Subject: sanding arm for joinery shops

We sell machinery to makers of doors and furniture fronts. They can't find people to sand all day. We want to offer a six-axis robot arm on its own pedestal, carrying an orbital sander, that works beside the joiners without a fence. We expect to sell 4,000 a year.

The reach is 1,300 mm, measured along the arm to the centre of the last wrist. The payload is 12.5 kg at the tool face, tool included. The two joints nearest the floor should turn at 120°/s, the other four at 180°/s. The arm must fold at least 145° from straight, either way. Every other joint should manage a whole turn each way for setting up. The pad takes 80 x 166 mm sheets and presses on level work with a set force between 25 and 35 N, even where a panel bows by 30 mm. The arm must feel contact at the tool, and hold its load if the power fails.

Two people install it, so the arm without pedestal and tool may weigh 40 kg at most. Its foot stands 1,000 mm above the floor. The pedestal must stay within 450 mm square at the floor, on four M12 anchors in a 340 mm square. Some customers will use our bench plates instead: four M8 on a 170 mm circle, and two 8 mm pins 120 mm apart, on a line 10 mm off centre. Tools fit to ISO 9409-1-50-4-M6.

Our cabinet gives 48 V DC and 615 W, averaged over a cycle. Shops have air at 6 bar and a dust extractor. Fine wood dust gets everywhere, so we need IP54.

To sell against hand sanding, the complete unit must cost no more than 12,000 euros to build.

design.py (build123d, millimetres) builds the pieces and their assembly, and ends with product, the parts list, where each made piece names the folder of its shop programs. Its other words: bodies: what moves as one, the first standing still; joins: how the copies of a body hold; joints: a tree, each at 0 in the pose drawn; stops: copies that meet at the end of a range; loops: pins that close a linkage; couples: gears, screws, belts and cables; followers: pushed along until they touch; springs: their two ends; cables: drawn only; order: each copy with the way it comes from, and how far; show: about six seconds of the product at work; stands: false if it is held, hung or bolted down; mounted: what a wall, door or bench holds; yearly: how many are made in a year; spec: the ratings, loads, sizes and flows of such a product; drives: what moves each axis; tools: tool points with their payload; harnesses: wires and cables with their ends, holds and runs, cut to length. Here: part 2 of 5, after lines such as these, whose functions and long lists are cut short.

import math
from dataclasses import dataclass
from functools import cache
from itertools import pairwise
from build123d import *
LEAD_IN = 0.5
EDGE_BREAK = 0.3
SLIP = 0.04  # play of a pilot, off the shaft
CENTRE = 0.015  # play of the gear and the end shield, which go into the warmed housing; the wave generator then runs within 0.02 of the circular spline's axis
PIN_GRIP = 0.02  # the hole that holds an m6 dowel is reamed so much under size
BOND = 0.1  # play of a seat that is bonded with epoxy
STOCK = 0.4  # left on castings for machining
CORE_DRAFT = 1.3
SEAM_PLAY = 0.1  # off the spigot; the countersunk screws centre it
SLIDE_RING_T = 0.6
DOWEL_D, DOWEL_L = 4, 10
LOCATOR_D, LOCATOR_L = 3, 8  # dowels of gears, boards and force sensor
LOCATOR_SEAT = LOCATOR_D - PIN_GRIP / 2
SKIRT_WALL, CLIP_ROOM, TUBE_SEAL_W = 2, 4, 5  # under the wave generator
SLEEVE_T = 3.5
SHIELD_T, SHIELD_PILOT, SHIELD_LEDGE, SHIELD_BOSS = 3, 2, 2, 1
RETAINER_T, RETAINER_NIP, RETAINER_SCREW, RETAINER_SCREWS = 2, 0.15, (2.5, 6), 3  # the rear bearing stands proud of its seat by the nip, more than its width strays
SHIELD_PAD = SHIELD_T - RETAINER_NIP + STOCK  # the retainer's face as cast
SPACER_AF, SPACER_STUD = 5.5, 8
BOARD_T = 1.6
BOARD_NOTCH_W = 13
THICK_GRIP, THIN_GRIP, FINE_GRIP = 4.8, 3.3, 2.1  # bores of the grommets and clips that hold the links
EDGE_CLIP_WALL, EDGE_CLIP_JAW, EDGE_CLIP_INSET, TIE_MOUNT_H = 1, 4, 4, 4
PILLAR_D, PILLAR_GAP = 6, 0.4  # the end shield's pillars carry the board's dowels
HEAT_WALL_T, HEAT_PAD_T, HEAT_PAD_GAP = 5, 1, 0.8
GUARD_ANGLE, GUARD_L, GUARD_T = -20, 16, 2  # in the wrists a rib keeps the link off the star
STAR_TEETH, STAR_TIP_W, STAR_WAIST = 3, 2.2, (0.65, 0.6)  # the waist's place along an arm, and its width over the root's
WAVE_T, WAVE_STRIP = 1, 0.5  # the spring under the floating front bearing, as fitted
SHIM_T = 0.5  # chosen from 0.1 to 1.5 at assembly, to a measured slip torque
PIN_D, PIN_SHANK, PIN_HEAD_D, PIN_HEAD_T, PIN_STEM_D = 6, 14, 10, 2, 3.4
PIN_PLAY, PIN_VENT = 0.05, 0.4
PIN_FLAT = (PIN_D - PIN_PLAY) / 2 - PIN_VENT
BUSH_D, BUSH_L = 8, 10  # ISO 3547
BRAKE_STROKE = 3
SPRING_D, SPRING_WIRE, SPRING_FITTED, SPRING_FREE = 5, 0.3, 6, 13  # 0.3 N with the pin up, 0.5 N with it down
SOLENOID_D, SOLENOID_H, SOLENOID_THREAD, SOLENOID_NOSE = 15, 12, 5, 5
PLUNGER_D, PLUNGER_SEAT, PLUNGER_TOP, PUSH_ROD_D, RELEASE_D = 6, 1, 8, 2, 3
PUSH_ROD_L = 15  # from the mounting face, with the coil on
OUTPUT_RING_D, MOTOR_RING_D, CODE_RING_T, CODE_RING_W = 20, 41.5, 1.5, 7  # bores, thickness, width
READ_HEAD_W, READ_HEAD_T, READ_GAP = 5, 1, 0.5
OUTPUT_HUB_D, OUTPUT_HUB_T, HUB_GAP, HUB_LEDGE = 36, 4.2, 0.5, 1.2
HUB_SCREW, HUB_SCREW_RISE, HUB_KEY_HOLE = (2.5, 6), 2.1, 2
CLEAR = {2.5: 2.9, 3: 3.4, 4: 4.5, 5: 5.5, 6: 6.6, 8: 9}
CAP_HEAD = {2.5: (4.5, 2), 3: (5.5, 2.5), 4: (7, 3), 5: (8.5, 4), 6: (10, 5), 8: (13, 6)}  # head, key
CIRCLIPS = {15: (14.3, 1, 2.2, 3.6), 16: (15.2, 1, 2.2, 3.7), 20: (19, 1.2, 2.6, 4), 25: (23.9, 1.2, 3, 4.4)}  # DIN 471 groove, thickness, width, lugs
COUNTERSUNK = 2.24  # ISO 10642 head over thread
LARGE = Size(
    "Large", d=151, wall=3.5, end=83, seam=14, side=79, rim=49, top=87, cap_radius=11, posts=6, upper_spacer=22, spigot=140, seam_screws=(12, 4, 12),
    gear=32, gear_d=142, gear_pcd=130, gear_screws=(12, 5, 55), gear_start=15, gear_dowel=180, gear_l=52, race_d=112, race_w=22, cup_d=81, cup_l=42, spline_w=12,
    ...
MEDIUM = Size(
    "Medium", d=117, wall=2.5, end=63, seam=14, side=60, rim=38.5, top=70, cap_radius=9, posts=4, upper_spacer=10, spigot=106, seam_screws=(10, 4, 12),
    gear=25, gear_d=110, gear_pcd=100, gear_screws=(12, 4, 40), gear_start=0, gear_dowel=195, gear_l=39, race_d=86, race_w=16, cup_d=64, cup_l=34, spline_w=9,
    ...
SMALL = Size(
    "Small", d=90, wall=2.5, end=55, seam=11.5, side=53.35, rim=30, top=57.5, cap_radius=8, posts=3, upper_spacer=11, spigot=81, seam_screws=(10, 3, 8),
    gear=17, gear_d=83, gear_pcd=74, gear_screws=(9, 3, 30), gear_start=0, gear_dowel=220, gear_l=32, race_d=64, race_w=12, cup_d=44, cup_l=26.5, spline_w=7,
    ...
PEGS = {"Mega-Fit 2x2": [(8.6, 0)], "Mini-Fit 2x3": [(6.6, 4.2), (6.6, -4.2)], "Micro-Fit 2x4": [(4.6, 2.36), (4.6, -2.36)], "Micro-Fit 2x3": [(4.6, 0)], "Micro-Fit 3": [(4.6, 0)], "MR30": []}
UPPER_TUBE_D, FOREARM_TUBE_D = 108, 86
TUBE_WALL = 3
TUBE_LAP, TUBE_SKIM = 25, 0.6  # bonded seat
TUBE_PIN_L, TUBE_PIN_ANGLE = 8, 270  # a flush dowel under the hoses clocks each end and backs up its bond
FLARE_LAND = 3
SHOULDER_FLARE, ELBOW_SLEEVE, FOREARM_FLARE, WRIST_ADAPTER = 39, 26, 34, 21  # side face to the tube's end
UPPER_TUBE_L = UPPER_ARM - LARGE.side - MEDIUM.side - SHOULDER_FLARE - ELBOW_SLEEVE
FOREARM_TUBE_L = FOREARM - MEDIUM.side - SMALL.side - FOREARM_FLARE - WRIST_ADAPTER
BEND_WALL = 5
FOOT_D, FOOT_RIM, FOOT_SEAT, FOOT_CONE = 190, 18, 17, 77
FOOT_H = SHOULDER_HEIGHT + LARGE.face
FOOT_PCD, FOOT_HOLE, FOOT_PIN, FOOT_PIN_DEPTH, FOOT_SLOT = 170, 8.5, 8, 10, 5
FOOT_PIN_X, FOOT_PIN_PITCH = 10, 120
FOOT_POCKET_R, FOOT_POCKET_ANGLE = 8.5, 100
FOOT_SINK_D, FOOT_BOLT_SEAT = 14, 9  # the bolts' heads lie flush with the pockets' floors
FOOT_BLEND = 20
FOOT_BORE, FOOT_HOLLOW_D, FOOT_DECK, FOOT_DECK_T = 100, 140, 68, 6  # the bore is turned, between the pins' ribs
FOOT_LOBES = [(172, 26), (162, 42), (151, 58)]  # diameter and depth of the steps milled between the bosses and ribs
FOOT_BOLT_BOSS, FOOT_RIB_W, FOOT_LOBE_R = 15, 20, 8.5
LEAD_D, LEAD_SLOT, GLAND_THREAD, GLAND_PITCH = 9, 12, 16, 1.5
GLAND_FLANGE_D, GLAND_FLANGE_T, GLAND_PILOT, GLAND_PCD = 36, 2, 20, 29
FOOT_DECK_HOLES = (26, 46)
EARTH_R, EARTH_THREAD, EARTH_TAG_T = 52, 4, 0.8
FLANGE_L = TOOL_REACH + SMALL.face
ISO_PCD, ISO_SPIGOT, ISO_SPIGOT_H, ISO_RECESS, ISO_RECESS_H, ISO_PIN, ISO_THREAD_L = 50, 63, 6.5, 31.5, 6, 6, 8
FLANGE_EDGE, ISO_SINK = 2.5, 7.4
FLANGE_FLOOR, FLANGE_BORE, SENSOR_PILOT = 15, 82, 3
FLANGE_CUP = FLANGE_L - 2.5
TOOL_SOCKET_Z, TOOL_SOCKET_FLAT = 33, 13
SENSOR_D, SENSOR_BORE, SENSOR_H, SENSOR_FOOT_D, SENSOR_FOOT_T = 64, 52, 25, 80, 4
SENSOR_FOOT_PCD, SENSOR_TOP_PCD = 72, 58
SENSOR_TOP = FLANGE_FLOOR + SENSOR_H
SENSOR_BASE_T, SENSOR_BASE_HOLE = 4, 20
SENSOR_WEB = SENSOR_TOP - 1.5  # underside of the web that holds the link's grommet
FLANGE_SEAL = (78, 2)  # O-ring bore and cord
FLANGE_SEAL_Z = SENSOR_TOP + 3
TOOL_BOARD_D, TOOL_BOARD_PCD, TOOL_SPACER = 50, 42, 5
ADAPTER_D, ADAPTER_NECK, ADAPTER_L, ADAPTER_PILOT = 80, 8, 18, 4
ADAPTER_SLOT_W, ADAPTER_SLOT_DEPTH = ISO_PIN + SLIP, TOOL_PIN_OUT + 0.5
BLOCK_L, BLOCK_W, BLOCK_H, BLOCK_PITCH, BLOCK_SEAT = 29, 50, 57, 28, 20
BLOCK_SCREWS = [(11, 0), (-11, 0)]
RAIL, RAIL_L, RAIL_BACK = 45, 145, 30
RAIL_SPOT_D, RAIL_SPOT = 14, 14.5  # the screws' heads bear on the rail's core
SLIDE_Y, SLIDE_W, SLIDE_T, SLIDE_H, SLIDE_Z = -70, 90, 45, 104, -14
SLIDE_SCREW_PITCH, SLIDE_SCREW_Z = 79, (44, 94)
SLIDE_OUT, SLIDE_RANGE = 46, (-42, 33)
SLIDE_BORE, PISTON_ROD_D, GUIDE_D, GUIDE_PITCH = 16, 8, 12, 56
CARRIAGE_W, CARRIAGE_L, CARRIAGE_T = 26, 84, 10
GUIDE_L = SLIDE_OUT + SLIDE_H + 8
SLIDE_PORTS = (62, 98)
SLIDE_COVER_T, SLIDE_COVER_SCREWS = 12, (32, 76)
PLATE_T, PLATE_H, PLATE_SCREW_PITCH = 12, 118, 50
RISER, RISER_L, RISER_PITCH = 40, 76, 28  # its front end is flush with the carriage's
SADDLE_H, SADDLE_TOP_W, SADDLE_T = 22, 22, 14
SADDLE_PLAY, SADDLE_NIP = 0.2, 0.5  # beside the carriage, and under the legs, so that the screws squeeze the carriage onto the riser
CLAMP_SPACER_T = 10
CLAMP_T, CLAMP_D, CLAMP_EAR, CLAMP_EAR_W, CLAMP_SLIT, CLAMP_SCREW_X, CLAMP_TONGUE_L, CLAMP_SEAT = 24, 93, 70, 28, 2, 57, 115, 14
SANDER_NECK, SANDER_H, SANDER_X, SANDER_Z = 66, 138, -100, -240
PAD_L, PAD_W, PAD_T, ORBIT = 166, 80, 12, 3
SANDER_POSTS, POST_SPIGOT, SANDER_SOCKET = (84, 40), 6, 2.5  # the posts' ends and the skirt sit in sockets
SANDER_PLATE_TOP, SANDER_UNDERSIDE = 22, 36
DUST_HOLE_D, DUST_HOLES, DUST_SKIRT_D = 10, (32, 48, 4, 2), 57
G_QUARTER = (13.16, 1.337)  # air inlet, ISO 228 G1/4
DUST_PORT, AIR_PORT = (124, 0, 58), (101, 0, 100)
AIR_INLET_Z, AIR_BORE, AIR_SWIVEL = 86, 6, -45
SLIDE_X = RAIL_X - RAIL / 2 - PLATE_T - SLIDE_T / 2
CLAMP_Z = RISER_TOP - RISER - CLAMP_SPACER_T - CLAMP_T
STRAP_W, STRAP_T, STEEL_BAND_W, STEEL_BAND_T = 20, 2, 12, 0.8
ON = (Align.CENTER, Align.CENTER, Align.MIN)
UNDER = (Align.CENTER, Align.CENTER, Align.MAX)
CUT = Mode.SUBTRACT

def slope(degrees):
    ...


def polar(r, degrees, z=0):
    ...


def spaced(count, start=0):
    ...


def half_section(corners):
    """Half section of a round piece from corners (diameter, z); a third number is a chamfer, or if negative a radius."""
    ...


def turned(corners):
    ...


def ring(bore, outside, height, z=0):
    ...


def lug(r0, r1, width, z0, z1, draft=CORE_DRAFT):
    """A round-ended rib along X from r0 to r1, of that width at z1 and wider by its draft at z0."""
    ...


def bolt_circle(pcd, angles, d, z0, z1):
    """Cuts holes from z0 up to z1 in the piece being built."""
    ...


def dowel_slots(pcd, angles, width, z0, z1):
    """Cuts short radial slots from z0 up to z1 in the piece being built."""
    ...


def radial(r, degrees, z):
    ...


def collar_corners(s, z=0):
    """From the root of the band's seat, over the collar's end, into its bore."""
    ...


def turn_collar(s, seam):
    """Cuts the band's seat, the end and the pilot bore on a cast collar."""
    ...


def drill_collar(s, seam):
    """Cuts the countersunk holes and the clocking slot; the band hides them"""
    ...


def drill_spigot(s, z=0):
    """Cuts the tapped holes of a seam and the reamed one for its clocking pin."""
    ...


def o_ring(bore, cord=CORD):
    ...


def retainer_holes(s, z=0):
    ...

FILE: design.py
def lip_seal(shaft, seat, width):
    lip, outside, back = shaft - 0.4, seat + 0.2, width - 1
    return turned([(lip, 0.6), (shaft + 1.4, 0.6), (shaft + 2.4, back), (seat - 2, back), (seat - 2, 0), (outside, 0, 0.4), (outside, width), (shaft + 1.2, width), (lip, 1.2)])


def shaft_seal(s):
    return lip_seal(s.shaft_d, s.seal_d, s.seal_w)


def tube_seal(s):
    """Runs on the centre tube's hard track, and keeps grease out of the hollow shaft."""
    return lip_seal(s.track_d, s.tube_seal_d, TUBE_SEAL_W)


def preload_spring(s):
    """It takes none of the gear's thrust."""
    rises, width = (0, 0.2, 0.5, 0.8, 1, 0.8, 0.5, 0.2, 0), s.wave[1]
    with BuildPart() as wave:
        for angle, rise in zip(spaced(8 * s.wave[0]), rises):
            with BuildSketch(Plane(polar((s.bearing_d - width) / 2 - 0.2, angle, rise * (WAVE_T + 0.2 - WAVE_STRIP) - 0.1), x_dir=polar(1, angle), z_dir=polar(1, angle - 90))):
                Rectangle(width, WAVE_STRIP, align=(Align.CENTER, Align.MIN))
        loft(ruled=True)
    with BuildPart() as piece:
        with PolarLocations(0, s.wave[0]):
            add(wave.part)
    return piece.part


def shield_pilot(s):
    return [(s.stator_d - 7, -SHIELD_PILOT), (s.stator_d - CENTRE, -SHIELD_PILOT, 0.3), (s.stator_d - CENTRE, 0), (s.stator_d + 2, 0)]


def shield_hub_end(s):
    return s.rear_bearing - s.deck - SHIELD_LEDGE


def shield_seat(s):
    face, floor = SHIELD_T - RETAINER_NIP, s.rear_bearing - s.deck
    return [(s.retainer_d + 2, SHIELD_T + 1), (s.retainer_d + 2, face), (s.bearing_d, face, 0.3), (s.bearing_d, floor), (s.ledge_d - 2, floor)]


def heat_wall_place(s):
    return Rot(0, 0, s.heat_wall[0]) * Pos(s.pillar_r, 0, 0) * Rot(0, 0, 90)


def heat_wall(s):
    """Leads the bridge's 6 or 3.5 W from the board down to the housing, at about 3.5 K a watt."""
    half = (s.heat_wall[1] - HEAT_WALL_T) / 2
    return heat_wall_place(s) * lug(-half, half, HEAT_WALL_T, SHIELD_T, s.board - s.deck - HEAT_PAD_GAP)


def star_guard(s):
    half = (GUARD_L - GUARD_T) / 2
    return Rot(0, 0, GUARD_ANGLE) * Pos(s.pin_r, 0, 0) * Rot(0, 0, 90) * lug(-half, half, GUARD_T, SHIELD_T, s.star_top - s.deck + 2, 2)


def heat_pad(s):
    with BuildPart() as piece:
        Box(s.heat_wall[1], HEAT_WALL_T + 1, HEAT_PAD_T)
    return piece.part


def pillar_top(s):
    return s.board - s.deck - PILLAR_GAP


def shield_room(s):
    """The bearing's seat as cast."""
    floor = s.rear_bearing - s.deck + STOCK
    return turned([(0, floor), (s.bearing_d - 1.7, floor), (s.bearing_d - 2 * STOCK, SHIELD_PAD), (0, SHIELD_PAD)])


def end_shield_casting(s):
    hub, end, pilot, boss, room = s.bearing_d + 5, shield_hub_end(s), s.stator_d + 2 * STOCK, s.retainer_pcd + 5.5, shield_room(s)
    (wall_angle, wall_l), pillar = s.heat_wall or (GUARD_ANGLE, GUARD_L), pillar_top(s) - SHIELD_T
    wall = heat_wall(s) if s.heat_wall else star_guard(s)
    with BuildPart() as casting:
        with BuildSketch() as plate:
            Circle(s.stator_d / 2 + SLEEVE_T)
            with PolarLocations(s.post_r / 2, s.posts, s.post_start):
                SlotCenterToCenter(s.post_r, 8)
            with PolarLocations(s.pin_r / 2, 1, s.brake_angle):
                SlotCenterToCenter(s.pin_r, BUSH_D + 5)
            for angle in s.pillars:
                with PolarLocations(s.pillar_r / 2, 1, angle):
                    SlotCenterToCenter(s.pillar_r, PILLAR_D + 1.4)
            with PolarLocations(s.pillar_r + HEAT_WALL_T / 2 + 1 if s.heat_wall else s.pin_r + GUARD_T / 2 + 0.5, 1, wall_angle):
                RectangleRounded(15, wall_l + 2, 1.5, align=(Align.MAX, Align.CENTER))
            fillet([v for v in plate.vertices() if abs(math.hypot(v.X, v.Y) - s.stator_d / 2 - SLEEVE_T) < 0.01 and abs(v.Y) > 0.01], 1)
            with PolarLocations(s.post_r, s.posts, s.post_start):
                Circle(CLEAR[3] / 2, mode=CUT)
            with PolarLocations(s.pin_r, 1, s.brake_angle):
                Circle(BUSH_D / 2 - STOCK, mode=CUT)
        extrude(amount=SHIELD_T)
        with Locations(*[polar(s.pillar_r, a, SHIELD_T) for a in s.pillars]):
            Cone(PILLAR_D / 2 + pillar * slope(CORE_DRAFT), PILLAR_D / 2, pillar, align=ON)
        add(wall)
        revolve(half_section([(pilot - 5.4, 0), (pilot - 5, -SHIELD_PILOT), (pilot, -SHIELD_PILOT), (pilot + 0.3, 0)]), Axis.Z)
        revolve(half_section([(s.ledge_d - 1.2, 0), (s.ledge_d - 2 * STOCK, end), (hub, end), (hub + 0.6, -SHIELD_BOSS), (boss, -SHIELD_BOSS), (boss + 0.3, 0)]), Axis.Z)
        with Locations((0, 0, SHIELD_T)):
            Cone(s.retainer_d / 2 + 0.5, s.retainer_d / 2, SHIELD_PAD - SHIELD_T, align=ON)
        add(room, mode=CUT)
    return casting.part


def end_shield(s):
    casting, pilot, seat, floor = end_shield_casting(s), shield_pilot(s), shield_seat(s), s.board_top - s.deck - LOCATOR_L
    with BuildPart() as piece:
        add(casting)
        revolve(half_section([*pilot, (pilot[-1][0], -SHIELD_T), (pilot[0][0], -SHIELD_T)]), Axis.Z, mode=CUT)
        revolve(half_section([(0, seat[0][1]), *seat[:-1], (0, seat[-1][1])]), Axis.Z, mode=CUT)
        Hole(s.ledge_d / 2)
        with Locations(*retainer_holes(s)):
            Hole(RETAINER_SCREW[0] / 2)
        bolt_circle(2 * s.pin_r, [s.brake_angle], BUSH_D + 0.1, 0, SHIELD_T)
        bolt_circle(2 * s.pillar_r, s.pillars, LOCATOR_SEAT, floor, pillar_top(s))
        bolt_circle(2 * s.pillar_r, s.pillars, LOCATOR_D - 0.2, floor - 0.5, floor)
    return piece.part


# ================================================================ brake
def star_outline(s):
    """Corners (x, y, radius) of the star. Its arms are springs: one that meets the pin at full speed takes the star's 0.2 J by bending under 1, at 750 N and 1250 MPa at most."""
    hub, root, _ = s.star_size
    tip, half = s.pin_r - PIN_STEM_D / 2 - 0.7, 180 / STAR_TEETH
    flank = [(hub + STAR_WAIST[0] * (tip - hub), STAR_WAIST[1] * root / 2, 20), (hub + 1, root / 2, 7)]
    tangent = math.degrees(math.atan2(root / 2, hub + 1) + math.acos(hub / math.hypot(hub + 1, root / 2)))
    between = (*polar(hub / math.cos(math.radians(half - tangent)), half)[:2], hub)
    side = [(tip, STAR_TIP_W / 2, 1), *flank]
    arm = [*((x, -y, r) for x, y, r in reversed(side)), *side, between]
    return [(*tuple(Vector(x, y).rotate(Axis.Z, a))[:2], r) for a in spaced(STAR_TEETH) for x, y, r in arm]


def star_bore(s):
    return s.tail_d + 0.3


def brake_star(s):
    with BuildPart() as piece:
        with BuildSketch() as star:
            Polygon(*[c[:2] for c in star_outline(s)], align=None)
            for x, y, r in star_outline(s):
                fillet(star.vertices().sort_by_distance((x, y, 0))[0], r)
            Circle(star_bore(s) / 2, mode=CUT)
        extrude(amount=s.star_size[2])
    return piece.part


def disc_spring(s):
    """Two, rim to rim, clamp the star on the thrust ring with 1070, 700 or 370 N. The shim sets it to slip at 4.5, 2.1 or 0.8 N m: two thirds of the gear's momentary limit."""
    outside, bore, thickness, _, height = s.disc
    return turned([(outside, 0), (outside, thickness), (bore + 1, height), (bore, height), (bore, height - thickness), (outside - 1, 0)])


def brake_shim(s):
    return ring(s.tail_d + 0.1, s.shim_d, SHIM_T)


def circlip(shaft):
    groove, thickness, width, lugs = CIRCLIPS[shaft]
    with BuildPart() as piece:
        with BuildSketch():
            with Locations((-width / 4, 0)):
                Circle(groove / 2 + 0.75 * width)
            with Locations((groove / 2 + lugs / 2 - 1, 0)):
                RectangleRounded(lugs + 2, 9, 1.5)
            Circle(groove / 2, mode=CUT)
            with Locations(((groove + lugs) / 2, 0)):
                Rectangle(2 * lugs, 1, mode=CUT)
                with GridLocations(0, 5, 1, 2):
                    Circle(0.9, mode=CUT)
        extrude(amount=thickness)
    return piece.part


def pin_top(s):
    return s.board_top - PUSH_ROD_L - s.shield_top


def brake_pin_profile(s, shank=PIN_D - PIN_PLAY):
    top = pin_top(s)
    return [(0, -PIN_SHANK), (shank - 0.6, -PIN_SHANK), (shank, -PIN_SHANK + 0.3), (shank, 0), (PIN_HEAD_D, 0), (PIN_HEAD_D, PIN_HEAD_T),
            (PIN_STEM_D, PIN_HEAD_T), (PIN_STEM_D, top - 0.3), (PIN_STEM_D - 0.6, top), (0, top)]


def brake_pin_for(s):
    """Its stem reaches the push rod of the one solenoid that all joints share. It runs dry, and a flat along its shank vents the spring's hole."""
    with BuildPart() as piece:
        revolve(half_section(brake_pin_profile(s)), Axis.Z)
        with Locations((PIN_FLAT, 0, 0)):
            Box(PIN_D, PIN_D, PIN_SHANK, align=(Align.MIN, Align.CENTER, Align.MAX), mode=CUT)
    return piece.part


def make_brake_pin():
    return brake_pin_for(LARGE)


def make_small_brake_pin():
    return brake_pin_for(SMALL)


def make_brake_bush():
    """Guides the pin, and clocks the end shield on the housing."""
    return turned([(PIN_D, 0), (BUSH_D + 0.03, 0, 0.4), (BUSH_D + 0.03, BUSH_L, 0.3), (PIN_D, BUSH_L, 0.3)])


def make_brake_spring():
    return ring(SPRING_D - 2 * SPRING_WIRE, SPRING_D, SPRING_FITTED)


def make_solenoid():
    guide, bore, back_stop = PUSH_ROD_D + 0.1, PLUNGER_D + 0.1, PLUNGER_TOP + BRAKE_STROKE
    return turned([(guide, -SOLENOID_NOSE), (SOLENOID_THREAD, -SOLENOID_NOSE, 0.3), (SOLENOID_THREAD, 0), (SOLENOID_D, 0),
                   (SOLENOID_D, SOLENOID_H, 1), (RELEASE_D + 0.2, SOLENOID_H), (RELEASE_D + 0.2, back_stop), (bore, back_stop), (bore, PLUNGER_SEAT), (guide, PLUNGER_SEAT)])


def make_solenoid_plunger():
    """Without power its rear stem stands out of the case; with the cap off, a finger presses it to free the brake."""
    return turned([(0, -PUSH_ROD_L), (PUSH_ROD_D, -PUSH_ROD_L), (PUSH_ROD_D, PLUNGER_SEAT), (PLUNGER_D, PLUNGER_SEAT), (PLUNGER_D, PLUNGER_TOP),
                   (RELEASE_D, PLUNGER_TOP), (RELEASE_D, SOLENOID_H, 0.3), (0, SOLENOID_H)])


def make_solenoid_nut():
    with BuildPart() as piece:
        with BuildSketch():
            RegularPolygon(4, 6, major_radius=False)
            Circle(SOLENOID_THREAD / 2, mode=CUT)
        extrude(amount=2.7)
    return piece.part


# ================================================================ encoders and boards
def hub_screw_place(bore, underside, out):
    return radial(bore / 2 + out, 0, underside + HUB_SCREW_RISE)


def motor_hub_profile(s):
    ledge, pilot, outside, pocket = s.code - HUB_LEDGE, MOTOR_RING_D - BOND, MOTOR_RING_D + 2 * CODE_RING_W, OUTPUT_HUB_D + 2
    return [(s.tail_d, s.motor_hub, 0.3), (pilot, s.motor_hub, 0.3), (pilot, ledge), (outside, ledge), (outside, s.code), (pilot, s.code),
            (pilot, s.code + HUB_LEDGE, 0.3), (pocket, s.code + HUB_LEDGE), (pocket, s.shaft_top), (s.tail_d, s.shaft_top)]


def motor_encoder_hub(s):
    """Set to the read gap by the gauge, and held by a set screw. A key reaches the output hub's screw through its wall."""
    with BuildPart() as piece:
        revolve(half_section(motor_hub_profile(s)), Axis.Z)
        for underside, d in ((s.motor_hub, HUB_SCREW[0]), (s.output_hub, HUB_KEY_HOLE)):
            with Locations(hub_screw_place(0, underside, 0)):
                Cylinder(d / 2, MOTOR_RING_D, align=ON, mode=CUT)
    return piece.part


def output_hub_profile(s):
    seat, rim = OUTPUT_RING_D + 2 * CODE_RING_W + BOND, s.code + HUB_LEDGE
    return [(s.tube_seat, s.output_hub, 0.3), (OUTPUT_HUB_D, s.output_hub), (OUTPUT_HUB_D, rim), (seat, rim, 0.3), (seat, s.code), (s.tube_seat, s.code)]


def output_encoder_hub(s):
    """Bored through, so that the gauge sets its read gap whatever the length of gear, housing and tube; held by a set screw."""
    with BuildPart() as piece:
        revolve(half_section(output_hub_profile(s)), Axis.Z)
        with Locations(hub_screw_place(0, s.output_hub, 0)):
            Cylinder(HUB_SCREW[0] / 2, MOTOR_RING_D, align=ON, mode=CUT)
    return piece.part


def make_hub_screw():
    thread, length = HUB_SCREW
    return socket_screw([(thread, 0)], thread, length, 1.3)


def code_ring(bore):
    return turned([(bore, 0, 0.3), (bore + 2 * CODE_RING_W, 0, 0.3), (bore + 2 * CODE_RING_W, CODE_RING_T), (bore, CODE_RING_T)])


def make_motor_code_ring():
    return code_ring(MOTOR_RING_D)


def make_output_code_ring():
    return code_ring(OUTPUT_RING_D)


def read_head_case():
    with BuildPart() as piece:
        Box(READ_HEAD_W, READ_HEAD_W, READ_HEAD_T, align=UNDER)
    return piece.part


def make_read_head():
    return read_head_case()


def make_motor_read_head():
    return read_head_case()


def drive_board_outline(s):
    with BuildSketch() as outline:
        Circle(s.board_r)
        with PolarLocations(s.board_r, 1, s.notch_angle):
            RectangleRounded(2 * s.notch[1], s.notch[0], 2, mode=CUT)
        with PolarLocations(s.board_r, 1, s.lead_angle):
            SlotCenterToCenter(4, BOARD_NOTCH_W, mode=CUT)
        Circle(s.wire_bore / 2 + 1.5, mode=CUT)
    return outline.face()


def drive_board(s):
    with BuildPart() as piece:
        extrude(drive_board_outline(s), BOARD_T)
        bolt_circle(2 * s.post_r, spaced(s.posts, s.post_start), 3.2, 0, BOARD_T)
        bolt_circle(2 * s.pin_r, [s.brake_angle], SOLENOID_THREAD + 0.2, 0, BOARD_T)
        bolt_circle(2 * s.pillar_r, s.pillars, LOCATOR_D + 0.1, 0, BOARD_T)
        with Locations(*[Pos(x, y) * Rot(0, 0, heading) * Pos(-behind, beside) for x, y, heading, kind in s.sockets.values() for behind, beside in PEGS[kind]]):
            Hole(1.5)
    return piece.part


def grommet(s, bore):
    """Grips the wires on the axis, and keeps the joint's twist from the plug."""
    groove, lip = s.wire_bore + 3, s.wire_bore + 6
    return turned([(bore, -1), (lip, -1), (lip, 0), (groove, 0), (groove, BOARD_T), (lip, BOARD_T), (lip, BOARD_T + 1), (bore, BOARD_T + 1, -1.5)])


def make_fine_grommet():
    return grommet(SMALL, FINE_GRIP)


def wire_clip(bore):
    """Its jaws go over the board's edge; its eye snaps shut round the wires."""
    with BuildPart() as piece:
        with BuildSketch():
            with Locations((0, (EDGE_CLIP_WALL - EDGE_CLIP_JAW) / 2)):
                Rectangle(EDGE_CLIP_JAW, EDGE_CLIP_JAW + EDGE_CLIP_WALL)
            with Locations((0, bore / 2 + EDGE_CLIP_WALL + 0.2)):
                Circle(bore / 2 + EDGE_CLIP_WALL)
                Circle(bore / 2, mode=CUT)
        extrude(amount=BOARD_T / 2 + EDGE_CLIP_WALL, both=True)
        Box(EDGE_CLIP_JAW, EDGE_CLIP_JAW, BOARD_T - 0.1, align=(Align.CENTER, Align.MAX, Align.CENTER), mode=CUT)
    return piece.part


def make_edge_clip():
    return wire_clip(THICK_GRIP)


def make_small_edge_clip():
    return wire_clip(THIN_GRIP)


def spacer(length, stud):
    """Hexagon spacer M3, male below and female above."""
    with BuildPart() as piece:
        with BuildSketch():
            RegularPolygon(SPACER_AF / 2, 6, major_radius=False)
        extrude(amount=length)
        Cylinder(1.5, stud, align=UNDER)
        with Locations((0, 0, length)):
            Cylinder(1.5, min(8, length - 0.5), align=UNDER, mode=CUT)
    return piece.part


def cap_spacer(s):
    return spacer(s.upper_spacer, SPACER_STUD)


def make_board_spacer():
    return spacer(LARGE.lower_spacer, SPACER_STUD)


def make_small_board_spacer():
    return spacer(SMALL.lower_spacer, SPACER_STUD)


# ================================================================ screws and pins
def socket_screw(head, thread, length, key):
    """head: corners of the head's half section, from the shank to the top."""
    top = head[-1][1]
    with BuildPart() as piece:
        revolve(half_section([(0, -length), (thread, -length, thread / 10), *head, (0, top)]), Axis.Z)
        with BuildSketch(Plane.XY.offset(top)):
            RegularPolygon(key / 2, 6, major_radius=False)
        extrude(amount=-key / 2, mode=CUT)
    return piece.part


def allen_screw(thread, length):
    head, key = CAP_HEAD[thread]
    return socket_screw([(thread, 0), (head, 0), (head, thread)], thread, length, key)


def countersunk_screw(thread, length):
    return socket_screw([(thread, -(COUNTERSUNK - 1) * thread / 2), (COUNTERSUNK * thread, 0)], thread, length, math.floor(thread) / 2 + 0.5)


def button_screw(length):
    return socket_screw([(3, 0), (5.7, 0), (5.7, 0.25), (4.6, 1.1), (2.6, 1.65)], 3, length, 2)


def dowel(d, length):
    fit = d + 0.012  # m6
    return turned([(0, 0), (fit, 0, d / 10), (fit, length, d / 10), (0, length)])


def seam_screw(s):
    return countersunk_screw(*s.seam_screws[1:])


def gear_screw(s):
    return allen_screw(*s.gear_screws[1:])


def output_screw(s):
    return allen_screw(*s.out_screws[1:])


# ================================================================ foot
def foot_profile():
    deck_top = FOOT_DECK + FOOT_DECK_T
    return [(0, FOOT_DECK), (FOOT_BORE, FOOT_DECK, -4), (FOOT_BORE, 0), (FOOT_D, 0, LEAD_IN), (FOOT_D, FOOT_RIM, -FOOT_BLEND), (LARGE.d, FOOT_CONE, -FOOT_BLEND), (LARGE.d, FOOT_H, EDGE_BREAK),
            *collar_corners(LARGE, FOOT_H), (LARGE.spigot, deck_top, -2), (0, deck_top)]


FOOT_BOLTS = spaced(4, 45)
FOOT_PINS = [(FOOT_PIN_X, way * FOOT_PIN_PITCH / 2) for way in (-1, 1)]  # the hole and the slot
GLAND_SCREWS = spaced(3, 60)


def foot_pocket(angle):
    """A bolt pocket in plan: a vee with a round root."""
    apex = FOOT_PCD / 2 - FOOT_POCKET_R / math.sin(math.radians(FOOT_POCKET_ANGLE / 2))
    x, y, _ = polar(60, FOOT_POCKET_ANGLE / 2)
    with BuildSketch() as pocket:
        Polygon((apex, 0), (apex + x, -y), (apex + x, y), align=None)
        fillet(pocket.vertices().sort_by(Axis.X)[0], FOOT_POCKET_R)
    return Rot(0, 0, angle) * pocket.face()


def foot_lobes(d):
    """One step of the hollow in plan: a circle less the bolts' bosses and the pins' ribs."""
    with BuildSketch() as lobes:
        Circle(d / 2)
        with PolarLocations(FOOT_HOLLOW_D / 2 + FOOT_BOLT_BOSS + 5, 4, FOOT_BOLTS[0]):
            Circle(FOOT_BOLT_BOSS + 4.5, mode=CUT)
        with Locations(*[(x, 2 * y) for x, y in FOOT_PINS]):
            SlotCenterToCenter(FOOT_PIN_PITCH, FOOT_RIB_W, 90, mode=CUT)
        offset(amount=-FOOT_LOBE_R)  # in and out again, which rounds the corners for the cutter
        offset(amount=FOOT_LOBE_R)
    return lobes.face()


def make_foot():
    with BuildPart() as piece:
        revolve(half_section(foot_profile()), Axis.Z)
        for angle in FOOT_BOLTS:
            extrude(Pos(0, 0, FOOT_SEAT) * foot_pocket(angle), FOOT_CONE, mode=CUT)
        for d, depth in [(FOOT_HOLLOW_D, FOOT_DECK), *FOOT_LOBES]:
            extrude(foot_lobes(d), depth, dir=(0, 0, 1), mode=CUT)
        bolt_circle(FOOT_PCD, FOOT_BOLTS, FOOT_HOLE, 0, FOOT_RIM)
        bolt_circle(FOOT_PCD, FOOT_BOLTS, FOOT_SINK_D, FOOT_BOLT_SEAT, FOOT_RIM)
        with BuildSketch():
            with Locations(FOOT_PINS[0]):
                Circle((FOOT_PIN + 0.03) / 2)
            with Locations(FOOT_PINS[1]):
                SlotCenterToCenter(FOOT_SLOT, FOOT_PIN + 0.05, 90)
        extrude(amount=FOOT_PIN_DEPTH, mode=CUT)
        with Locations((FOOT_D / 2 - 5, 0, 0)):
            Box(20, LEAD_SLOT, LEAD_SLOT, align=ON, mode=CUT)
        Cylinder(GLAND_PILOT / 2, FOOT_H, align=ON, mode=CUT)
        bolt_circle(GLAND_PCD, GLAND_SCREWS, 3, FOOT_DECK, FOOT_H)
        bolt_circle(2 * EARTH_R, [0], EARTH_THREAD, FOOT_DECK, FOOT_H)
        with Locations((0, 0, FOOT_DECK)):
            with GridLocations(*FOOT_DECK_HOLES, 2, 2):
                Cylinder(1.5, FOOT_DECK_T / 2, align=ON, mode=CUT)
        drill_collar(LARGE, Pos(0, 0, FOOT_H))
    return piece.part


def gland_flange_profile(bore=GLAND_THREAD):
    pilot = GLAND_PILOT - SEAM_PLAY
    return [(bore, -GLAND_FLANGE_T), (GLAND_FLANGE_D, -GLAND_FLANGE_T, 0.3), (GLAND_FLANGE_D, 0), (pilot, 0), (pilot, FOOT_DECK_T, LEAD_IN), (bore, FOOT_DECK_T)]


def make_gland_flange():
    """Carries the gland under the foot's deck."""
    with BuildPart() as piece:
        revolve(half_section(gland_flange_profile()), Axis.Z)
        bolt_circle(GLAND_PCD, GLAND_SCREWS, CLEAR[3], -GLAND_FLANGE_T, 0)
    return piece.part


def make_gland():
    with BuildPart() as piece:
        revolve(half_section([(0, -8), (GLAND_THREAD, -8), (GLAND_THREAD, 0), (15.2, 0), (15.2, 5.5), (21.2, 5.5), (21.2, 19), (15.2, 25), (0, 25)]), Axis.Z)
        with BuildSketch():
            RegularPolygon(9.5, 6, major_radius=False)
        extrude(amount=3.5)
        Hole(LEAD_D / 2)
    return piece.part


def make_base_plug():
    """M23 cable plug with a hexagon on its gland, and a fluted grip and coupling ring; the lead enters at the origin."""
    with BuildPart() as piece:
        revolve(half_section([(0, 30), (LEAD_D, 30), (LEAD_D, 0), (16, 0), (22, 6), (22, 22), (20, 22), (20, 25), (25, 25), (25, 66), (23, 66), (23, 69),
                              (27, 69, 1), (27, 88, 1), (25, 88), (25, 122), (20, 134), (0, 134)]), Axis.Z)
        with BuildSketch(Plane.XY.offset(10)):
            RegularPolygon(11.2, 6, major_radius=False)
            Circle(LEAD_D, mode=CUT)
        extrude(amount=12)
        for d, start, length in ((25, 34, 22), (27, 71, 15), (25, 98, 18)):
            with BuildSketch(Plane.XY.offset(start)):
                with PolarLocations(d / 2, 18, 10):
                    Rectangle(1.2, 1.8)
            extrude(amount=length, mode=CUT)
    return piece.part


def make_ferrite():
    """In a ribbed case that snaps shut along one side."""
    rib = ring(20, 23.6, 2, -1)
    with BuildPart() as piece:
        revolve(half_section([(LEAD_D, -17), (22, -17, 2), (22, 17, 2), (LEAD_D, 17)]), Axis.Z)
        with Locations((0, 0, -12), (0, 0, 12)):
            add(rib)
        with Locations((0, -11, 0)):
            Box(5, 4, 16)
    return piece.part


# ================================================================ tubes and bend
def tube_end_profile(s, tube_d, length):
    """Spigot and band seat, flare down to the tube, and the plug that is bonded into it."""
    plug, land = tube_d - 2 * TUBE_WALL + TUBE_SKIM - BOND, s.seam - SLIDE_RING_T
    bore = min(tube_d - 4 * TUBE_WALL, s.spigot_bore + 6)
    return [(s.spigot_bore, 0, LEAD_IN), (s.spigot - SEAM_PLAY, 0, LEAD_IN), (s.spigot - SEAM_PLAY, s.collar), (s.band_seat, s.collar), (s.band_seat, land), (s.d, land),
            (s.d, land + FLARE_LAND, -2), (tube_d, length - 3, -6), (tube_d, length), (plug, length), (plug, length + TUBE_LAP, 1), (bore, length + TUBE_LAP, LEAD_IN),
            (bore, length - 5 if bore < s.spigot_bore else length), (s.spigot_bore, land)]


def tube_end(s, tube_d, length, pin_angle=TUBE_PIN_ANGLE):
    with BuildPart() as piece:
        revolve(half_section(tube_end_profile(s, tube_d, length)), Axis.Z)
        drill_spigot(s)
        with Locations(radial(tube_d / 2, pin_angle, length + TUBE_LAP / 2)):
            Cylinder((DOWEL_D - PIN_GRIP) / 2, TUBE_PIN_L, align=UNDER, mode=CUT)
    return piece.part

def make_shoulder_flare():
    return tube_end(LARGE, UPPER_TUBE_D, SHOULDER_FLARE)


def make_elbow_sleeve():
    return tube_end(MEDIUM, UPPER_TUBE_D, ELBOW_SLEEVE, -TUBE_PIN_ANGLE)


def make_forearm_flare():
    return tube_end(MEDIUM, FOREARM_TUBE_D, FOREARM_FLARE)


def make_wrist_adapter():
    return tube_end(SMALL, FOREARM_TUBE_D, WRIST_ADAPTER)


def arm_tube_profile(d, length):
    bore, seat, deep = d - 2 * TUBE_WALL, d - 2 * TUBE_WALL + TUBE_SKIM, TUBE_LAP + 1
    return [(seat, 0, LEAD_IN), (d, 0), (d, length), (seat, length, LEAD_IN), (seat, length - deep), (bore, length - deep), (bore, deep), (seat, deep)]


def tube_pin_places(d, length):
    return [radial(d / 2, TUBE_PIN_ANGLE, z) for z in (TUBE_LAP / 2, length - TUBE_LAP / 2)]


def arm_tube(d, length):
    with BuildPart() as piece:
        revolve(half_section(arm_tube_profile(d, length)), Axis.Z)
        with Locations(*tube_pin_places(d, length)):
            Cylinder((DOWEL_D + 0.05) / 2, TUBE_PIN_L, align=UNDER, mode=CUT)
    return piece.part


def make_upper_tube():
    return arm_tube(UPPER_TUBE_D, UPPER_TUBE_L)


def make_forearm_tube():
    return arm_tube(FOREARM_TUBE_D, FOREARM_TUBE_L)


def make_tie_mount():
    with BuildPart() as piece:
        Box(8, 19, TIE_MOUNT_H, align=ON)
        with Locations((0, 0, 1.2)):
            Box(8, 3.4, 1.6, align=ON, mode=CUT)
    return piece.part


BEND_SEAMS = [Plane((0, 0, -MEDIUM.side), x_dir=(-1, 0, 0), z_dir=(0, 0, -1)).location, Plane((MEDIUM.side, 0, 0), x_dir=(0, 0, 1), z_dir=(1, 0, 0)).location]


def bend_body(r, end):
    """A quarter ring of that section radius, with a turned end on both seams."""
    stub = turned(end)
    with BuildPart() as body:
        with BuildSketch(Plane.XY.offset(-MEDIUM.side)):
            Circle(r)
        revolve(axis=Axis((MEDIUM.side, 0, -MEDIUM.side), (0, 1, 0)), revolution_arc=90)
        with Locations(*BEND_SEAMS):
            add(stub)
    return body.part


def bend_outside():
    s = MEDIUM
    return bend_body(s.r, [(0, 0), (s.d - 1, 0), (s.d - 1, s.collar + 1), (0, s.collar + 1)])


def bend_core(length):
    s = MEDIUM
    return bend_body(s.r - BEND_WALL - 1.5, [(0, 0), (s.d - 2 * BEND_WALL - 3, 0), (s.d - 2 * BEND_WALL - 3, length), (0, length)])


def make_elbow_bend():
    outside, core = bend_outside(), bend_core(MEDIUM.seam)
    with BuildPart() as piece:
        add(outside)
        add(core, mode=CUT)
        for seam in BEND_SEAMS:
            turn_collar(MEDIUM, seam)
            drill_collar(MEDIUM, seam)
    return piece.part


# ================================================================ tool flange
ISO_BOLTS = spaced(4, 45)
SENSOR_BOLTS = spaced(6, 30)
SENSOR_DOWELS = [60, 240]
TOOL_BOARD_POSTS = [90, 180, 270]


def tool_flange_profile():
    return [(0, ISO_RECESS_H), (ISO_RECESS, ISO_RECESS_H), (ISO_RECESS, 0, LEAD_IN), (ISO_SPIGOT, 0, LEAD_IN), (ISO_SPIGOT, ISO_SPIGOT_H), (SMALL.d, ISO_SPIGOT_H, FLANGE_EDGE),
            (SMALL.d, FLANGE_CUP, 0.3), (FLANGE_BORE, FLANGE_CUP, 1), (FLANGE_BORE, FLANGE_FLOOR + SENSOR_PILOT), (SENSOR_FOOT_D, FLANGE_FLOOR + SENSOR_PILOT, LEAD_IN),
            (SENSOR_FOOT_D, FLANGE_FLOOR), (0, FLANGE_FLOOR)]


def make_tool_flange():
    with BuildPart() as piece:
        revolve(half_section(tool_flange_profile()), Axis.Z)
        bolt_circle(ISO_PCD, ISO_BOLTS, 6, 0, ISO_THREAD_L + 1.5)
        bolt_circle(ISO_PCD, ISO_BOLTS, 5, 0, ISO_THREAD_L + 3.5)
        bolt_circle(ISO_PCD, [0], ISO_PIN, 0, ISO_PIN + 0.5)
        bolt_circle(ISO_PCD, [0], ISO_PIN - 0.2, 0, ISO_PIN + 1.5)
        with Locations(*[polar(ISO_PCD / 2, a) for a in (0, *ISO_BOLTS)]):
            Cone(ISO_SINK / 2, 1, ISO_SINK / 2 - 1, align=ON, mode=CUT)
        for d, depth in ((LOCATOR_SEAT, LOCATOR_L / 2), (LOCATOR_D - 0.2, LOCATOR_L / 2 + 0.5)):
            bolt_circle(SENSOR_FOOT_PCD, SENSOR_DOWELS, d, FLANGE_FLOOR - depth, FLANGE_FLOOR)
        for pcd, angles in ((SENSOR_FOOT_PCD, SENSOR_BOLTS), (TOOL_BOARD_PCD, TOOL_BOARD_POSTS)):
            bolt_circle(pcd, angles, 3, FLANGE_FLOOR - 5, FLANGE_FLOOR)
            bolt_circle(pcd, angles, 2.5, FLANGE_FLOOR - 6.2, FLANGE_FLOOR)
        with Locations(radial(SMALL.r - 1, 0, TOOL_SOCKET_Z)):
            Box(TOOL_SOCKET_FLAT, 30, 2, align=ON, mode=CUT)
            Cylinder(4, 10, mode=CUT)
    return piece.part


def sensor_base_profile():
    spigot, hole = FLANGE_BORE - 0.6, SMALL.wire_bore + 3  # the spigot is clear of the flange, so that all load passes through the sensor
    return [(hole, SENSOR_WEB, 0.3), (SENSOR_BORE - SLIP, SENSOR_WEB, LEAD_IN), (SENSOR_BORE - SLIP, SENSOR_TOP), (spigot, SENSOR_TOP, LEAD_IN), (spigot, FLANGE_CUP + 0.5),
            (SMALL.d, FLANGE_CUP + 0.5, EDGE_BREAK), (SMALL.d, FLANGE_L, EDGE_BREAK), *collar_corners(SMALL, FLANGE_L), (SMALL.spigot, FLANGE_L - 0.3), (SMALL.spigot_bore, FLANGE_L - 0.3),
            (SMALL.spigot_bore, SENSOR_TOP + SENSOR_BASE_T), (SENSOR_BASE_HOLE, SENSOR_TOP + SENSOR_BASE_T, 1), (SENSOR_BASE_HOLE, SENSOR_WEB + BOARD_T), (hole, SENSOR_WEB + BOARD_T)]


SEAL_GROOVE = (FLANGE_BORE - 3.3, 2.6)  # root and width


def make_sensor_base():
    groove = ring(SEAL_GROOVE[0], FLANGE_BORE, SEAL_GROOVE[1], FLANGE_SEAL_Z - SEAL_GROOVE[1] / 2)
    with BuildPart() as piece:
        revolve(half_section(sensor_base_profile()), Axis.Z)
        add(groove, mode=CUT)
        bolt_circle(SENSOR_TOP_PCD, SENSOR_BOLTS, CLEAR[3], SENSOR_TOP, FLANGE_L)
        bolt_circle(SENSOR_TOP_PCD, SENSOR_DOWELS, LOCATOR_SEAT, SENSOR_TOP, FLANGE_L)
        drill_collar(SMALL, Pos(0, 0, FLANGE_L))
    return piece.part


def make_flange_seal():
    return o_ring(SEAL_GROOVE[0], FLANGE_SEAL[1])


def make_force_sensor():
    """Ring transducer: two flanges joined by six gauged pillars."""
    with BuildPart() as piece:
        revolve(half_section([(SENSOR_BORE, 0), (SENSOR_FOOT_D - SLIP, 0, LEAD_IN), (SENSOR_FOOT_D - SLIP, SENSOR_FOOT_T), (SENSOR_D, SENSOR_FOOT_T),
                              (SENSOR_D, SENSOR_H), (SENSOR_BORE, SENSOR_H, LEAD_IN)]), Axis.Z)
        with Locations(*[radial(SENSOR_TOP_PCD / 2, a, 14) for a in spaced(6)]):
            Box(14, 18, 12, mode=CUT)
        dowel_slots(SENSOR_FOOT_PCD, SENSOR_DOWELS, LOCATOR_D + 0.04, 0, SENSOR_FOOT_T)
        dowel_slots(SENSOR_TOP_PCD, SENSOR_DOWELS, LOCATOR_D + 0.04, SENSOR_H - SENSOR_FOOT_T, SENSOR_H)
        bolt_circle(SENSOR_FOOT_PCD, SENSOR_BOLTS, CLEAR[3], 0, SENSOR_FOOT_T)
        bolt_circle(SENSOR_TOP_PCD, SENSOR_BOLTS, 3, SENSOR_H - 8, SENSOR_H)
    return piece.part


def make_tool_board():
    with BuildPart() as piece:
        Cylinder(TOOL_BOARD_D / 2, BOARD_T, align=ON)
        bolt_circle(TOOL_BOARD_PCD, TOOL_BOARD_POSTS, 3.2, 0, BOARD_T)
    return piece.part


def make_tool_spacer():
    return spacer(TOOL_SPACER, 4)


def make_tool_socket():
    """IEC 61076-2-104 M8 socket, eight pins."""
    return turned([(0, -6), (8, -6, LEAD_IN), (8, 0), (11, 0), (11, 2.5, LEAD_IN), (8, 2.5), (8, 9, LEAD_IN), (5.6, 9), (5.6, 4), (0, 4)])


# ================================================================ sander bracket
def tool_adapter_profile():
    return [(0, -ADAPTER_PILOT), (ISO_RECESS - SLIP, -ADAPTER_PILOT, LEAD_IN), (ISO_RECESS - SLIP, 0), (ISO_SPIGOT, 0, LEAD_IN), (ISO_SPIGOT, ADAPTER_NECK),
            (ADAPTER_D, ADAPTER_NECK, LEAD_IN), (ADAPTER_D, ADAPTER_L, LEAD_IN), (0, ADAPTER_L)]


def make_tool_adapter():
    """Mates with ISO 9409-1-50-4-M6."""
    with BuildPart() as piece:
        revolve(half_section(tool_adapter_profile()), Axis.Z)
        with Locations(*[polar(ISO_PCD / 2, a, ADAPTER_L) for a in ISO_BOLTS]):
            CounterBoreHole(CLEAR[6] / 2, 5.5, ADAPTER_L - ADAPTER_NECK)
        dowel_slots(ISO_PCD, [0], ADAPTER_SLOT_W, 0, ADAPTER_SLOT_DEPTH)
        with Locations(*BLOCK_SCREWS):
            Hole(3)
    return piece.part


def make_bracket_block():
    with BuildPart() as piece:
        with BuildSketch():
            RectangleRounded(BLOCK_H, BLOCK_W, 4)
        extrude(amount=BLOCK_L)
        with Locations(*[(x, y, BLOCK_L) for x, y in BLOCK_SCREWS]):
            CounterBoreHole(CLEAR[6] / 2, 5.5, BLOCK_L - BLOCK_SEAT)
        bolt_circle(BLOCK_PITCH, [90, 270], 8, 0, BLOCK_L)
    return piece.part


def slotted_section(cell, cells):
    """T-slot extrusion: square cells in a row along X, each with a screw port."""
    slot = {45: [(4, -1), (4, 4), (10, 4), (10, 8), (4, 14)], 40: [(4, -1), (4, 4), (10, 4), (10, 6.5), (4, 12.5)]}[cell]
    hollow, wall = {45: (7, 2.5), 40: (5.5, 2)}[cell]  # in the corners
    outline = [(x, depth - cell / 2) for x, depth in slot]
    outline += [(-x, y) for x, y in reversed(outline)]
    middles = [(k - (cells - 1) / 2) * cell for k in range(cells)]
    with BuildSketch() as section:
        RectangleRounded(cells * cell, cell, cell / 15)
        faces = [Pos(x, 0) * Rot(0, 0, a) for x in middles for a in (0, 180)] + [Pos(middles[0], 0) * Rot(0, 0, -90), Pos(middles[-1], 0) * Rot(0, 0, 90)]
        with Locations(*faces):
            Polygon(*outline, align=None, mode=CUT)
        with Locations(*[(x, 0) for x in middles]):
            Circle(3.4, mode=CUT)
        with GridLocations(cells * cell - 2 * wall - hollow, cell - 2 * wall - hollow, 2, 2):
            RectangleRounded(hollow, hollow, 1, mode=CUT)
        for x in middles[1:]:
            with Locations((x - cell / 2, 0)):
                Polygon((10, -20), (10, -13), (15.5, -7), (15.5, 7), (10, 13), (10, 20), (-10, 20), (-10, 13), (-15.5, 7), (-15.5, -7), (-10, -13), (-10, -20), align=None, mode=CUT)
    return section.face()


RAIL_HOLES = [RAIL_BACK - y for y in (BLOCK_PITCH / 2, -BLOCK_PITCH / 2, SLIDE_Y + PLATE_SCREW_PITCH / 2, SLIDE_Y - PLATE_SCREW_PITCH / 2)]
RAIL_SIDES = {1: RAIL_HOLES[:2], -1: RAIL_HOLES[2:]}  # the side, along Y, that the screws enter from
RISER_HOLES = [(CARRIAGE_L + way * RISER_PITCH) / 2 for way in (-1, 1)]  # from the front end


def cross_drilled(section, length, holes, d):
    with BuildPart() as piece:
        extrude(section, length, dir=(0, 0, 1))
        with Locations(*[Pos(0, 0, z) * Rot(90, 0, 0) for z in holes]):
            Hole(d / 2)
    return piece.part


def make_tool_rail():
    rail = cross_drilled(slotted_section(RAIL, 1), RAIL_L, RAIL_HOLES, CLEAR[8])
    with BuildPart() as piece:
        add(rail)
        with Locations(*[radial(RAIL / 2, 90 * side, z) for side, holes in RAIL_SIDES.items() for z in holes]):
            Cylinder(RAIL_SPOT_D / 2, RAIL_SPOT, align=UNDER, mode=CUT)
    return piece.part


def make_riser():
    return cross_drilled(slotted_section(RISER, 1), RISER_L, RISER_HOLES, CLEAR[5])


def saddle_section():
    """Y runs up from the riser's top."""
    half = [(RISER / 2, SADDLE_NIP), (RISER / 2, CARRIAGE_T), (SADDLE_TOP_W / 2, SADDLE_H)]
    with BuildSketch() as section:
        Polygon(*half, *[(-x, y) for x, y in reversed(half)], align=None)
        fillet(section.vertices(), 1)
    return section.face()


def make_riser_saddle():
    """Straddles the slide's carriage between its rods, and clamps it on the riser."""
    with BuildPart() as piece:
        extrude(saddle_section(), SADDLE_T, dir=(0, 0, 1))
        Box(CARRIAGE_W + SADDLE_PLAY, 2 * CARRIAGE_T, SADDLE_T, align=ON, mode=CUT)
        with Locations(radial(SADDLE_H, 90, SADDLE_T / 2)):
            Hole(2.5)
    return piece.part


def make_clamp_spacer():
    """Stands the riser off the clamp, as high as the sander's motor."""
    with BuildSketch() as section:
        Rectangle(RISER, CLAMP_SPACER_T)
    return cross_drilled(section.face(), RISER_L, RISER_HOLES, CLEAR[5])


PLATE_RAIL_HOLES = [(0, way * PLATE_SCREW_PITCH / 2) for way in (1, -1)]
PLATE_SLIDE_HOLES = [(SLIDE_Z + z, way * SLIDE_SCREW_PITCH / 2) for z in SLIDE_SCREW_Z for way in (1, -1)]


def make_slide_plate():
    """X runs upward from the rail's middle."""
    with BuildPart() as piece:
        with Locations(((PLATE_H - RAIL) / 2, 0, 0)):
            Box(PLATE_H, SLIDE_W, PLATE_T, align=ON)
        with Locations(*PLATE_RAIL_HOLES):
            Hole(4)
        with Locations(*PLATE_SLIDE_HOLES):
            Hole(2.5)
    return piece.part


def make_slide_body():
    screw = allen_screw(4, SLIDE_COVER_T / 2)
    with BuildPart() as piece:
        with BuildSketch():
            RectangleRounded(SLIDE_T, SLIDE_W, 2)
            with GridLocations(22, SLIDE_W, 2, 2):
                Rectangle(4, 3, mode=CUT)  # switch grooves
            with GridLocations(0, GUIDE_PITCH, 1, 2):
                Circle(GUIDE_D / 2 + 0.03, mode=CUT)
        extrude(amount=SLIDE_H)
        with BuildSketch(Plane.XY.offset(SLIDE_H - SLIDE_COVER_T)):  # the end cover's seam
            Rectangle(SLIDE_T + 1, SLIDE_W + 1)
            RectangleRounded(SLIDE_T - 1, SLIDE_W - 1, 1.5, mode=CUT)
        extrude(amount=-0.6, mode=CUT)
        with Locations((0, 0, SLIDE_H)):
            with GridLocations(*SLIDE_COVER_SCREWS, 2, 2):
                add(screw)
        Cylinder(PISTON_ROD_D / 2 + 0.05, 15, align=ON, mode=CUT)
        with Locations((0, 0, 15)):
            Cylinder(SLIDE_BORE / 2, SLIDE_RANGE[1] - SLIDE_RANGE[0] + 10, align=ON, mode=CUT)
        with Locations(*[Pos(-SLIDE_T / 2, y, x - SLIDE_Z) * Rot(0, -90, 0) for x, y in PLATE_SLIDE_HOLES]):
            CounterBoreHole(CLEAR[5] / 2, 4.6, 5)
        with Locations(*[(SLIDE_T / 2 - 6, -SLIDE_W / 2 - 5, z) for z in SLIDE_PORTS]):
            Box(12, 10, 10)  # push-in elbows
    return piece.part


def make_slide_carriage():
    with BuildPart() as piece:
        with BuildSketch():
            RectangleRounded(CARRIAGE_W, CARRIAGE_L, 3)
            with GridLocations(0, RISER_PITCH, 1, 2):
                Circle(CLEAR[5] / 2, mode=CUT)
        extrude(amount=CARRIAGE_T)
        with GridLocations(0, GUIDE_PITCH, 1, 2):
            Cylinder(GUIDE_D / 2, CARRIAGE_T + GUIDE_L, align=ON)
        piston = CARRIAGE_T + SLIDE_OUT + 15 - SLIDE_RANGE[0]
        Cylinder(PISTON_ROD_D / 2, piston, align=ON)
        with Locations((0, 0, piston)):
            Cylinder(SLIDE_BORE / 2 - 0.05, 10, align=ON)
    return piece.part


CLAMP_BOLTS = [(SLIDE_X - SANDER_X, SLIDE_Y + way * RISER_PITCH / 2) for way in (1, -1)]


def clamp_outline():
    with BuildSketch() as outline:
        Circle(CLAMP_D / 2)
        Rectangle(CLAMP_EAR, CLAMP_EAR_W, align=(Align.MIN, Align.CENTER))
        with Locations((SLIDE_X - SANDER_X, 0)):
            Rectangle(RISER, CLAMP_TONGUE_L, align=(Align.CENTER, Align.MAX))
        fillet(outline.vertices().filter_by(lambda corner: abs(corner.Y) > 1), 7)  # the tongue's far side runs smoothly into the ring
    return outline.face()


def make_sander_clamp():
    with BuildPart() as piece:
        extrude(clamp_outline(), CLAMP_T, dir=(0, 0, 1))
        Hole(SANDER_NECK / 2)
        chamfer(piece.edges().filter_by(GeomType.CIRCLE).filter_by(lambda e: abs(e.radius - SANDER_NECK / 2) < 0.01).sort_by(Axis.Z)[0], LEAD_IN)
        with Locations(*[Pos(x, y, 0) * Rot(180, 0, 0) for x, y in CLAMP_BOLTS]):
            CounterBoreHole(CLEAR[5] / 2, 5, CLAMP_SEAT)
        with Locations(Pos(CLAMP_SCREW_X, 0, CLAMP_T / 2) * Rot(-90, 0, 0)):
            Cylinder(CLEAR[6] / 2, CLAMP_EAR_W / 2, align=ON, mode=CUT)
            Cylinder(3, CLAMP_EAR_W / 2, align=UNDER, mode=CUT)
        Box(CLAMP_EAR, CLAMP_SLIT, CLAMP_T, align=(Align.MIN, Align.CENTER, Align.MIN), mode=CUT)
    return piece.part


# ================================================================ orbital sander, bought as one unit; the origin is under the spindle, on the work
def make_sander_body():
    with BuildPart() as piece:
        for z, length, width in ((SANDER_UNDERSIDE, 112, 78), (44, 108, 78), (56, 88, 74), (80, 70, 68)):
            with BuildSketch(Plane.XY.offset(z)):
                RectangleRounded(length, width, width / 2 - (12 if z < 50 else 1))
        loft(ruled=True)
        revolve(half_section([(0, 78), (72, 78, 2), (72, CLAMP_Z - SANDER_Z), (SANDER_NECK, CLAMP_Z - SANDER_Z), (SANDER_NECK, 128, -4), (50, 130), (50, SANDER_H, -6), (0, SANDER_H)]), Axis.Z)
        with Locations(Pos(0, 0, DUST_PORT[2]) * Rot(0, 90, 0)):
            Cylinder(14, DUST_PORT[0] - 10, align=ON)
            Cylinder(11, DUST_PORT[0] - 10, align=ON, mode=CUT)
        with Locations(Pos(0, 0, AIR_INLET_Z) * Rot(0, 90, 0)):
            Cylinder(9, 70, align=ON)
            Cylinder(G_QUARTER[0] / 2, 70, align=ON, mode=CUT)
        # fan chamber, spindle bearings and vane motor's cylinder
        revolve(half_section([(0, SANDER_UNDERSIDE), (DUST_SKIRT_D, SANDER_UNDERSIDE), (66, 48), (66, 66), (12.06, 66),
                              (12.06, 84), (38, 84), (38, 116), (10.06, 116), (10.06, 126), (0, 126)]), Axis.Z, mode=CUT)
        with Locations((0, 0, SANDER_UNDERSIDE)):
            Cylinder(DUST_SKIRT_D / 2 + 2.3, SANDER_SOCKET, align=ON, mode=CUT)
            with GridLocations(*SANDER_POSTS, 2, 2):
                Cylinder(POST_SPIGOT / 2 + 0.05, SANDER_SOCKET, align=ON, mode=CUT)
    return piece.part


def make_sander_spindle():
    """Vane rotor, dust fan, counterweight and eccentric"""
    with BuildPart() as piece:
        revolve(half_section([(0, 38), (12, 38), (12, 58), (56, 58), (56, 61), (12, 61), (12, 84.1), (36, 84.1), (36, 115.9), (10, 115.9), (10, 125), (0, 125)]), Axis.Z)
        with Locations((0, 0, 54)):
            with PolarLocations(17, 8):
                Box(22, 1.5, 8)
        with Locations((-13, 0, 42)):
            Box(22, 26, 8)
        with Locations((ORBIT / 2, 0, 20)):
            Cylinder(4, 18, align=ON)
            Cylinder(10, 8, align=ON)
    return piece.part


def make_sander_plate():
    """Carries the pad on the eccentric's bearing; a paper clip stands at each end."""
    clip = paper_clip()
    with BuildPart() as piece:
        with BuildSketch(Plane.XY.offset(PAD_T)):
            RectangleRounded(PAD_L - 6, PAD_W - 4, 10)
        extrude(amount=10, taper=25)
        with Locations((0, 0, SANDER_PLATE_TOP)):
            Cylinder(16, 10, align=ON)
        with Locations((0, 0, 19.95)):
            Cylinder(10.03, 8.1, align=ON, mode=CUT)
            Cylinder(6, 13, align=ON, mode=CUT)
        with Locations((0, 0, SANDER_PLATE_TOP)):
            with GridLocations(PAD_L - 30, 0, 2, 1):
                Box(10, 56, 6, align=ON)
            with GridLocations(*SANDER_POSTS, 2, 2):
                Cylinder(POST_SPIGOT / 2 + 0.05, SANDER_SOCKET, align=UNDER, mode=CUT)
        with BuildSketch(Plane.XY.offset(PAD_T)):  # a channel over each row of the pad's holes
            with GridLocations(0, DUST_HOLES[1], 1, 2):
                SlotCenterToCenter(DUST_HOLES[0] * (DUST_HOLES[2] - 1), DUST_HOLE_D + 4)
        extrude(amount=6, mode=CUT)
        with BuildSketch(Plane.XY.offset(PAD_T)):  # its opening inside the skirt
            with GridLocations(0, 43, 1, 2):
                SlotCenterToCenter(18, 8)
        extrude(amount=SANDER_PLATE_TOP - PAD_T, mode=CUT)
        with Locations((0, 0, 27.5)):
            with PolarLocations(PAD_L / 2 - 15, 2):
                add(clip)
    return piece.part


def paper_clip():
    with BuildPart() as piece:
        with BuildLine() as wire:
            FilletPolyline((0, 26, 1.5), (0, -34, 1.5), (-4, -42, 14), (-24, -43, 20), radius=4)
        with BuildSketch(Plane((0, 26, 1.5), z_dir=(0, 1, 0))):
            Circle(1.5)
        sweep(path=wire.line)
        Box(8, 44, 5, align=ON)
    return piece.part


def make_sander_pad():
    with BuildPart() as piece:
        with BuildSketch():
            RectangleRounded(PAD_L, PAD_W, 5)
            with GridLocations(*DUST_HOLES):
                Circle(DUST_HOLE_D / 2, mode=CUT)
        extrude(amount=PAD_T)
    return piece.part


def make_sander_post():
    with BuildPart() as piece:
        for rise, d, x in ((0, 11, ORBIT / 2), (2, 11, ORBIT / 2), (4, 7, ORBIT / 2), (10, 7, 0), (12, 11, 0), (14, 11, 0)):
            with BuildSketch(Plane((x, 0, SANDER_PLATE_TOP + rise))):
                Circle(d / 2)
        loft(ruled=True)
        with Locations((ORBIT / 2, 0, SANDER_PLATE_TOP), (0, 0, SANDER_UNDERSIDE)):
            Cylinder(POST_SPIGOT / 2, 2 * SANDER_SOCKET - 0.4)
    return piece.part


def make_sander_skirt():
    """Hangs round the fan's mouth and wipes on the plate, so that the suction draws through the pad."""
    return ring(DUST_SKIRT_D, DUST_SKIRT_D + 5, SANDER_UNDERSIDE + SANDER_SOCKET - SANDER_PLATE_TOP, SANDER_PLATE_TOP)


def make_air_elbow():
    socket_body = turned([(0, -21), (14, -21, -4), (14, 0), (0, 0)])
    with BuildPart() as piece:
        with BuildSketch(Plane((70, 0, AIR_INLET_Z), z_dir=(1, 0, 0))):
            RegularPolygon(9, 6)
        extrude(amount=16)
        with Locations(Pos(70, 0, AIR_INLET_Z) * Rot(0, 90, 0)):
            Cylinder(6, AIR_PORT[0] - 70, align=ON)
            Cylinder(G_QUARTER[0] / 2, 9, align=UNDER)
        with Locations(AIR_PORT):
            add(socket_body)
            Cylinder(AIR_BORE / 2 + 0.5, 17.5, align=UNDER, mode=CUT)
        with Locations(Pos(AIR_PORT[0], 0, AIR_INLET_Z) * Rot(0, 90, 0)):
            Cylinder(AIR_BORE / 2, AIR_PORT[0], align=UNDER, mode=CUT)
    return piece.part


def make_hose_cuff():
    return turned([(26.6, -30), (38, -30, 1), (38, -4), (34, 0), (22, 0), (22, -10), (26.6, -10)])


# ================================================================ hose holders, bought; Z runs along the tube, X toward the hose
def saddle(seat_d):
    with BuildPart() as piece:
        with BuildSketch():
            with Locations((seat_d / 2 - 1, 0)):
                RectangleRounded(12, 36, 2)
            Circle(seat_d / 2, mode=CUT)
        extrude(amount=STEEL_BAND_W / 2, both=True)
    return piece.part
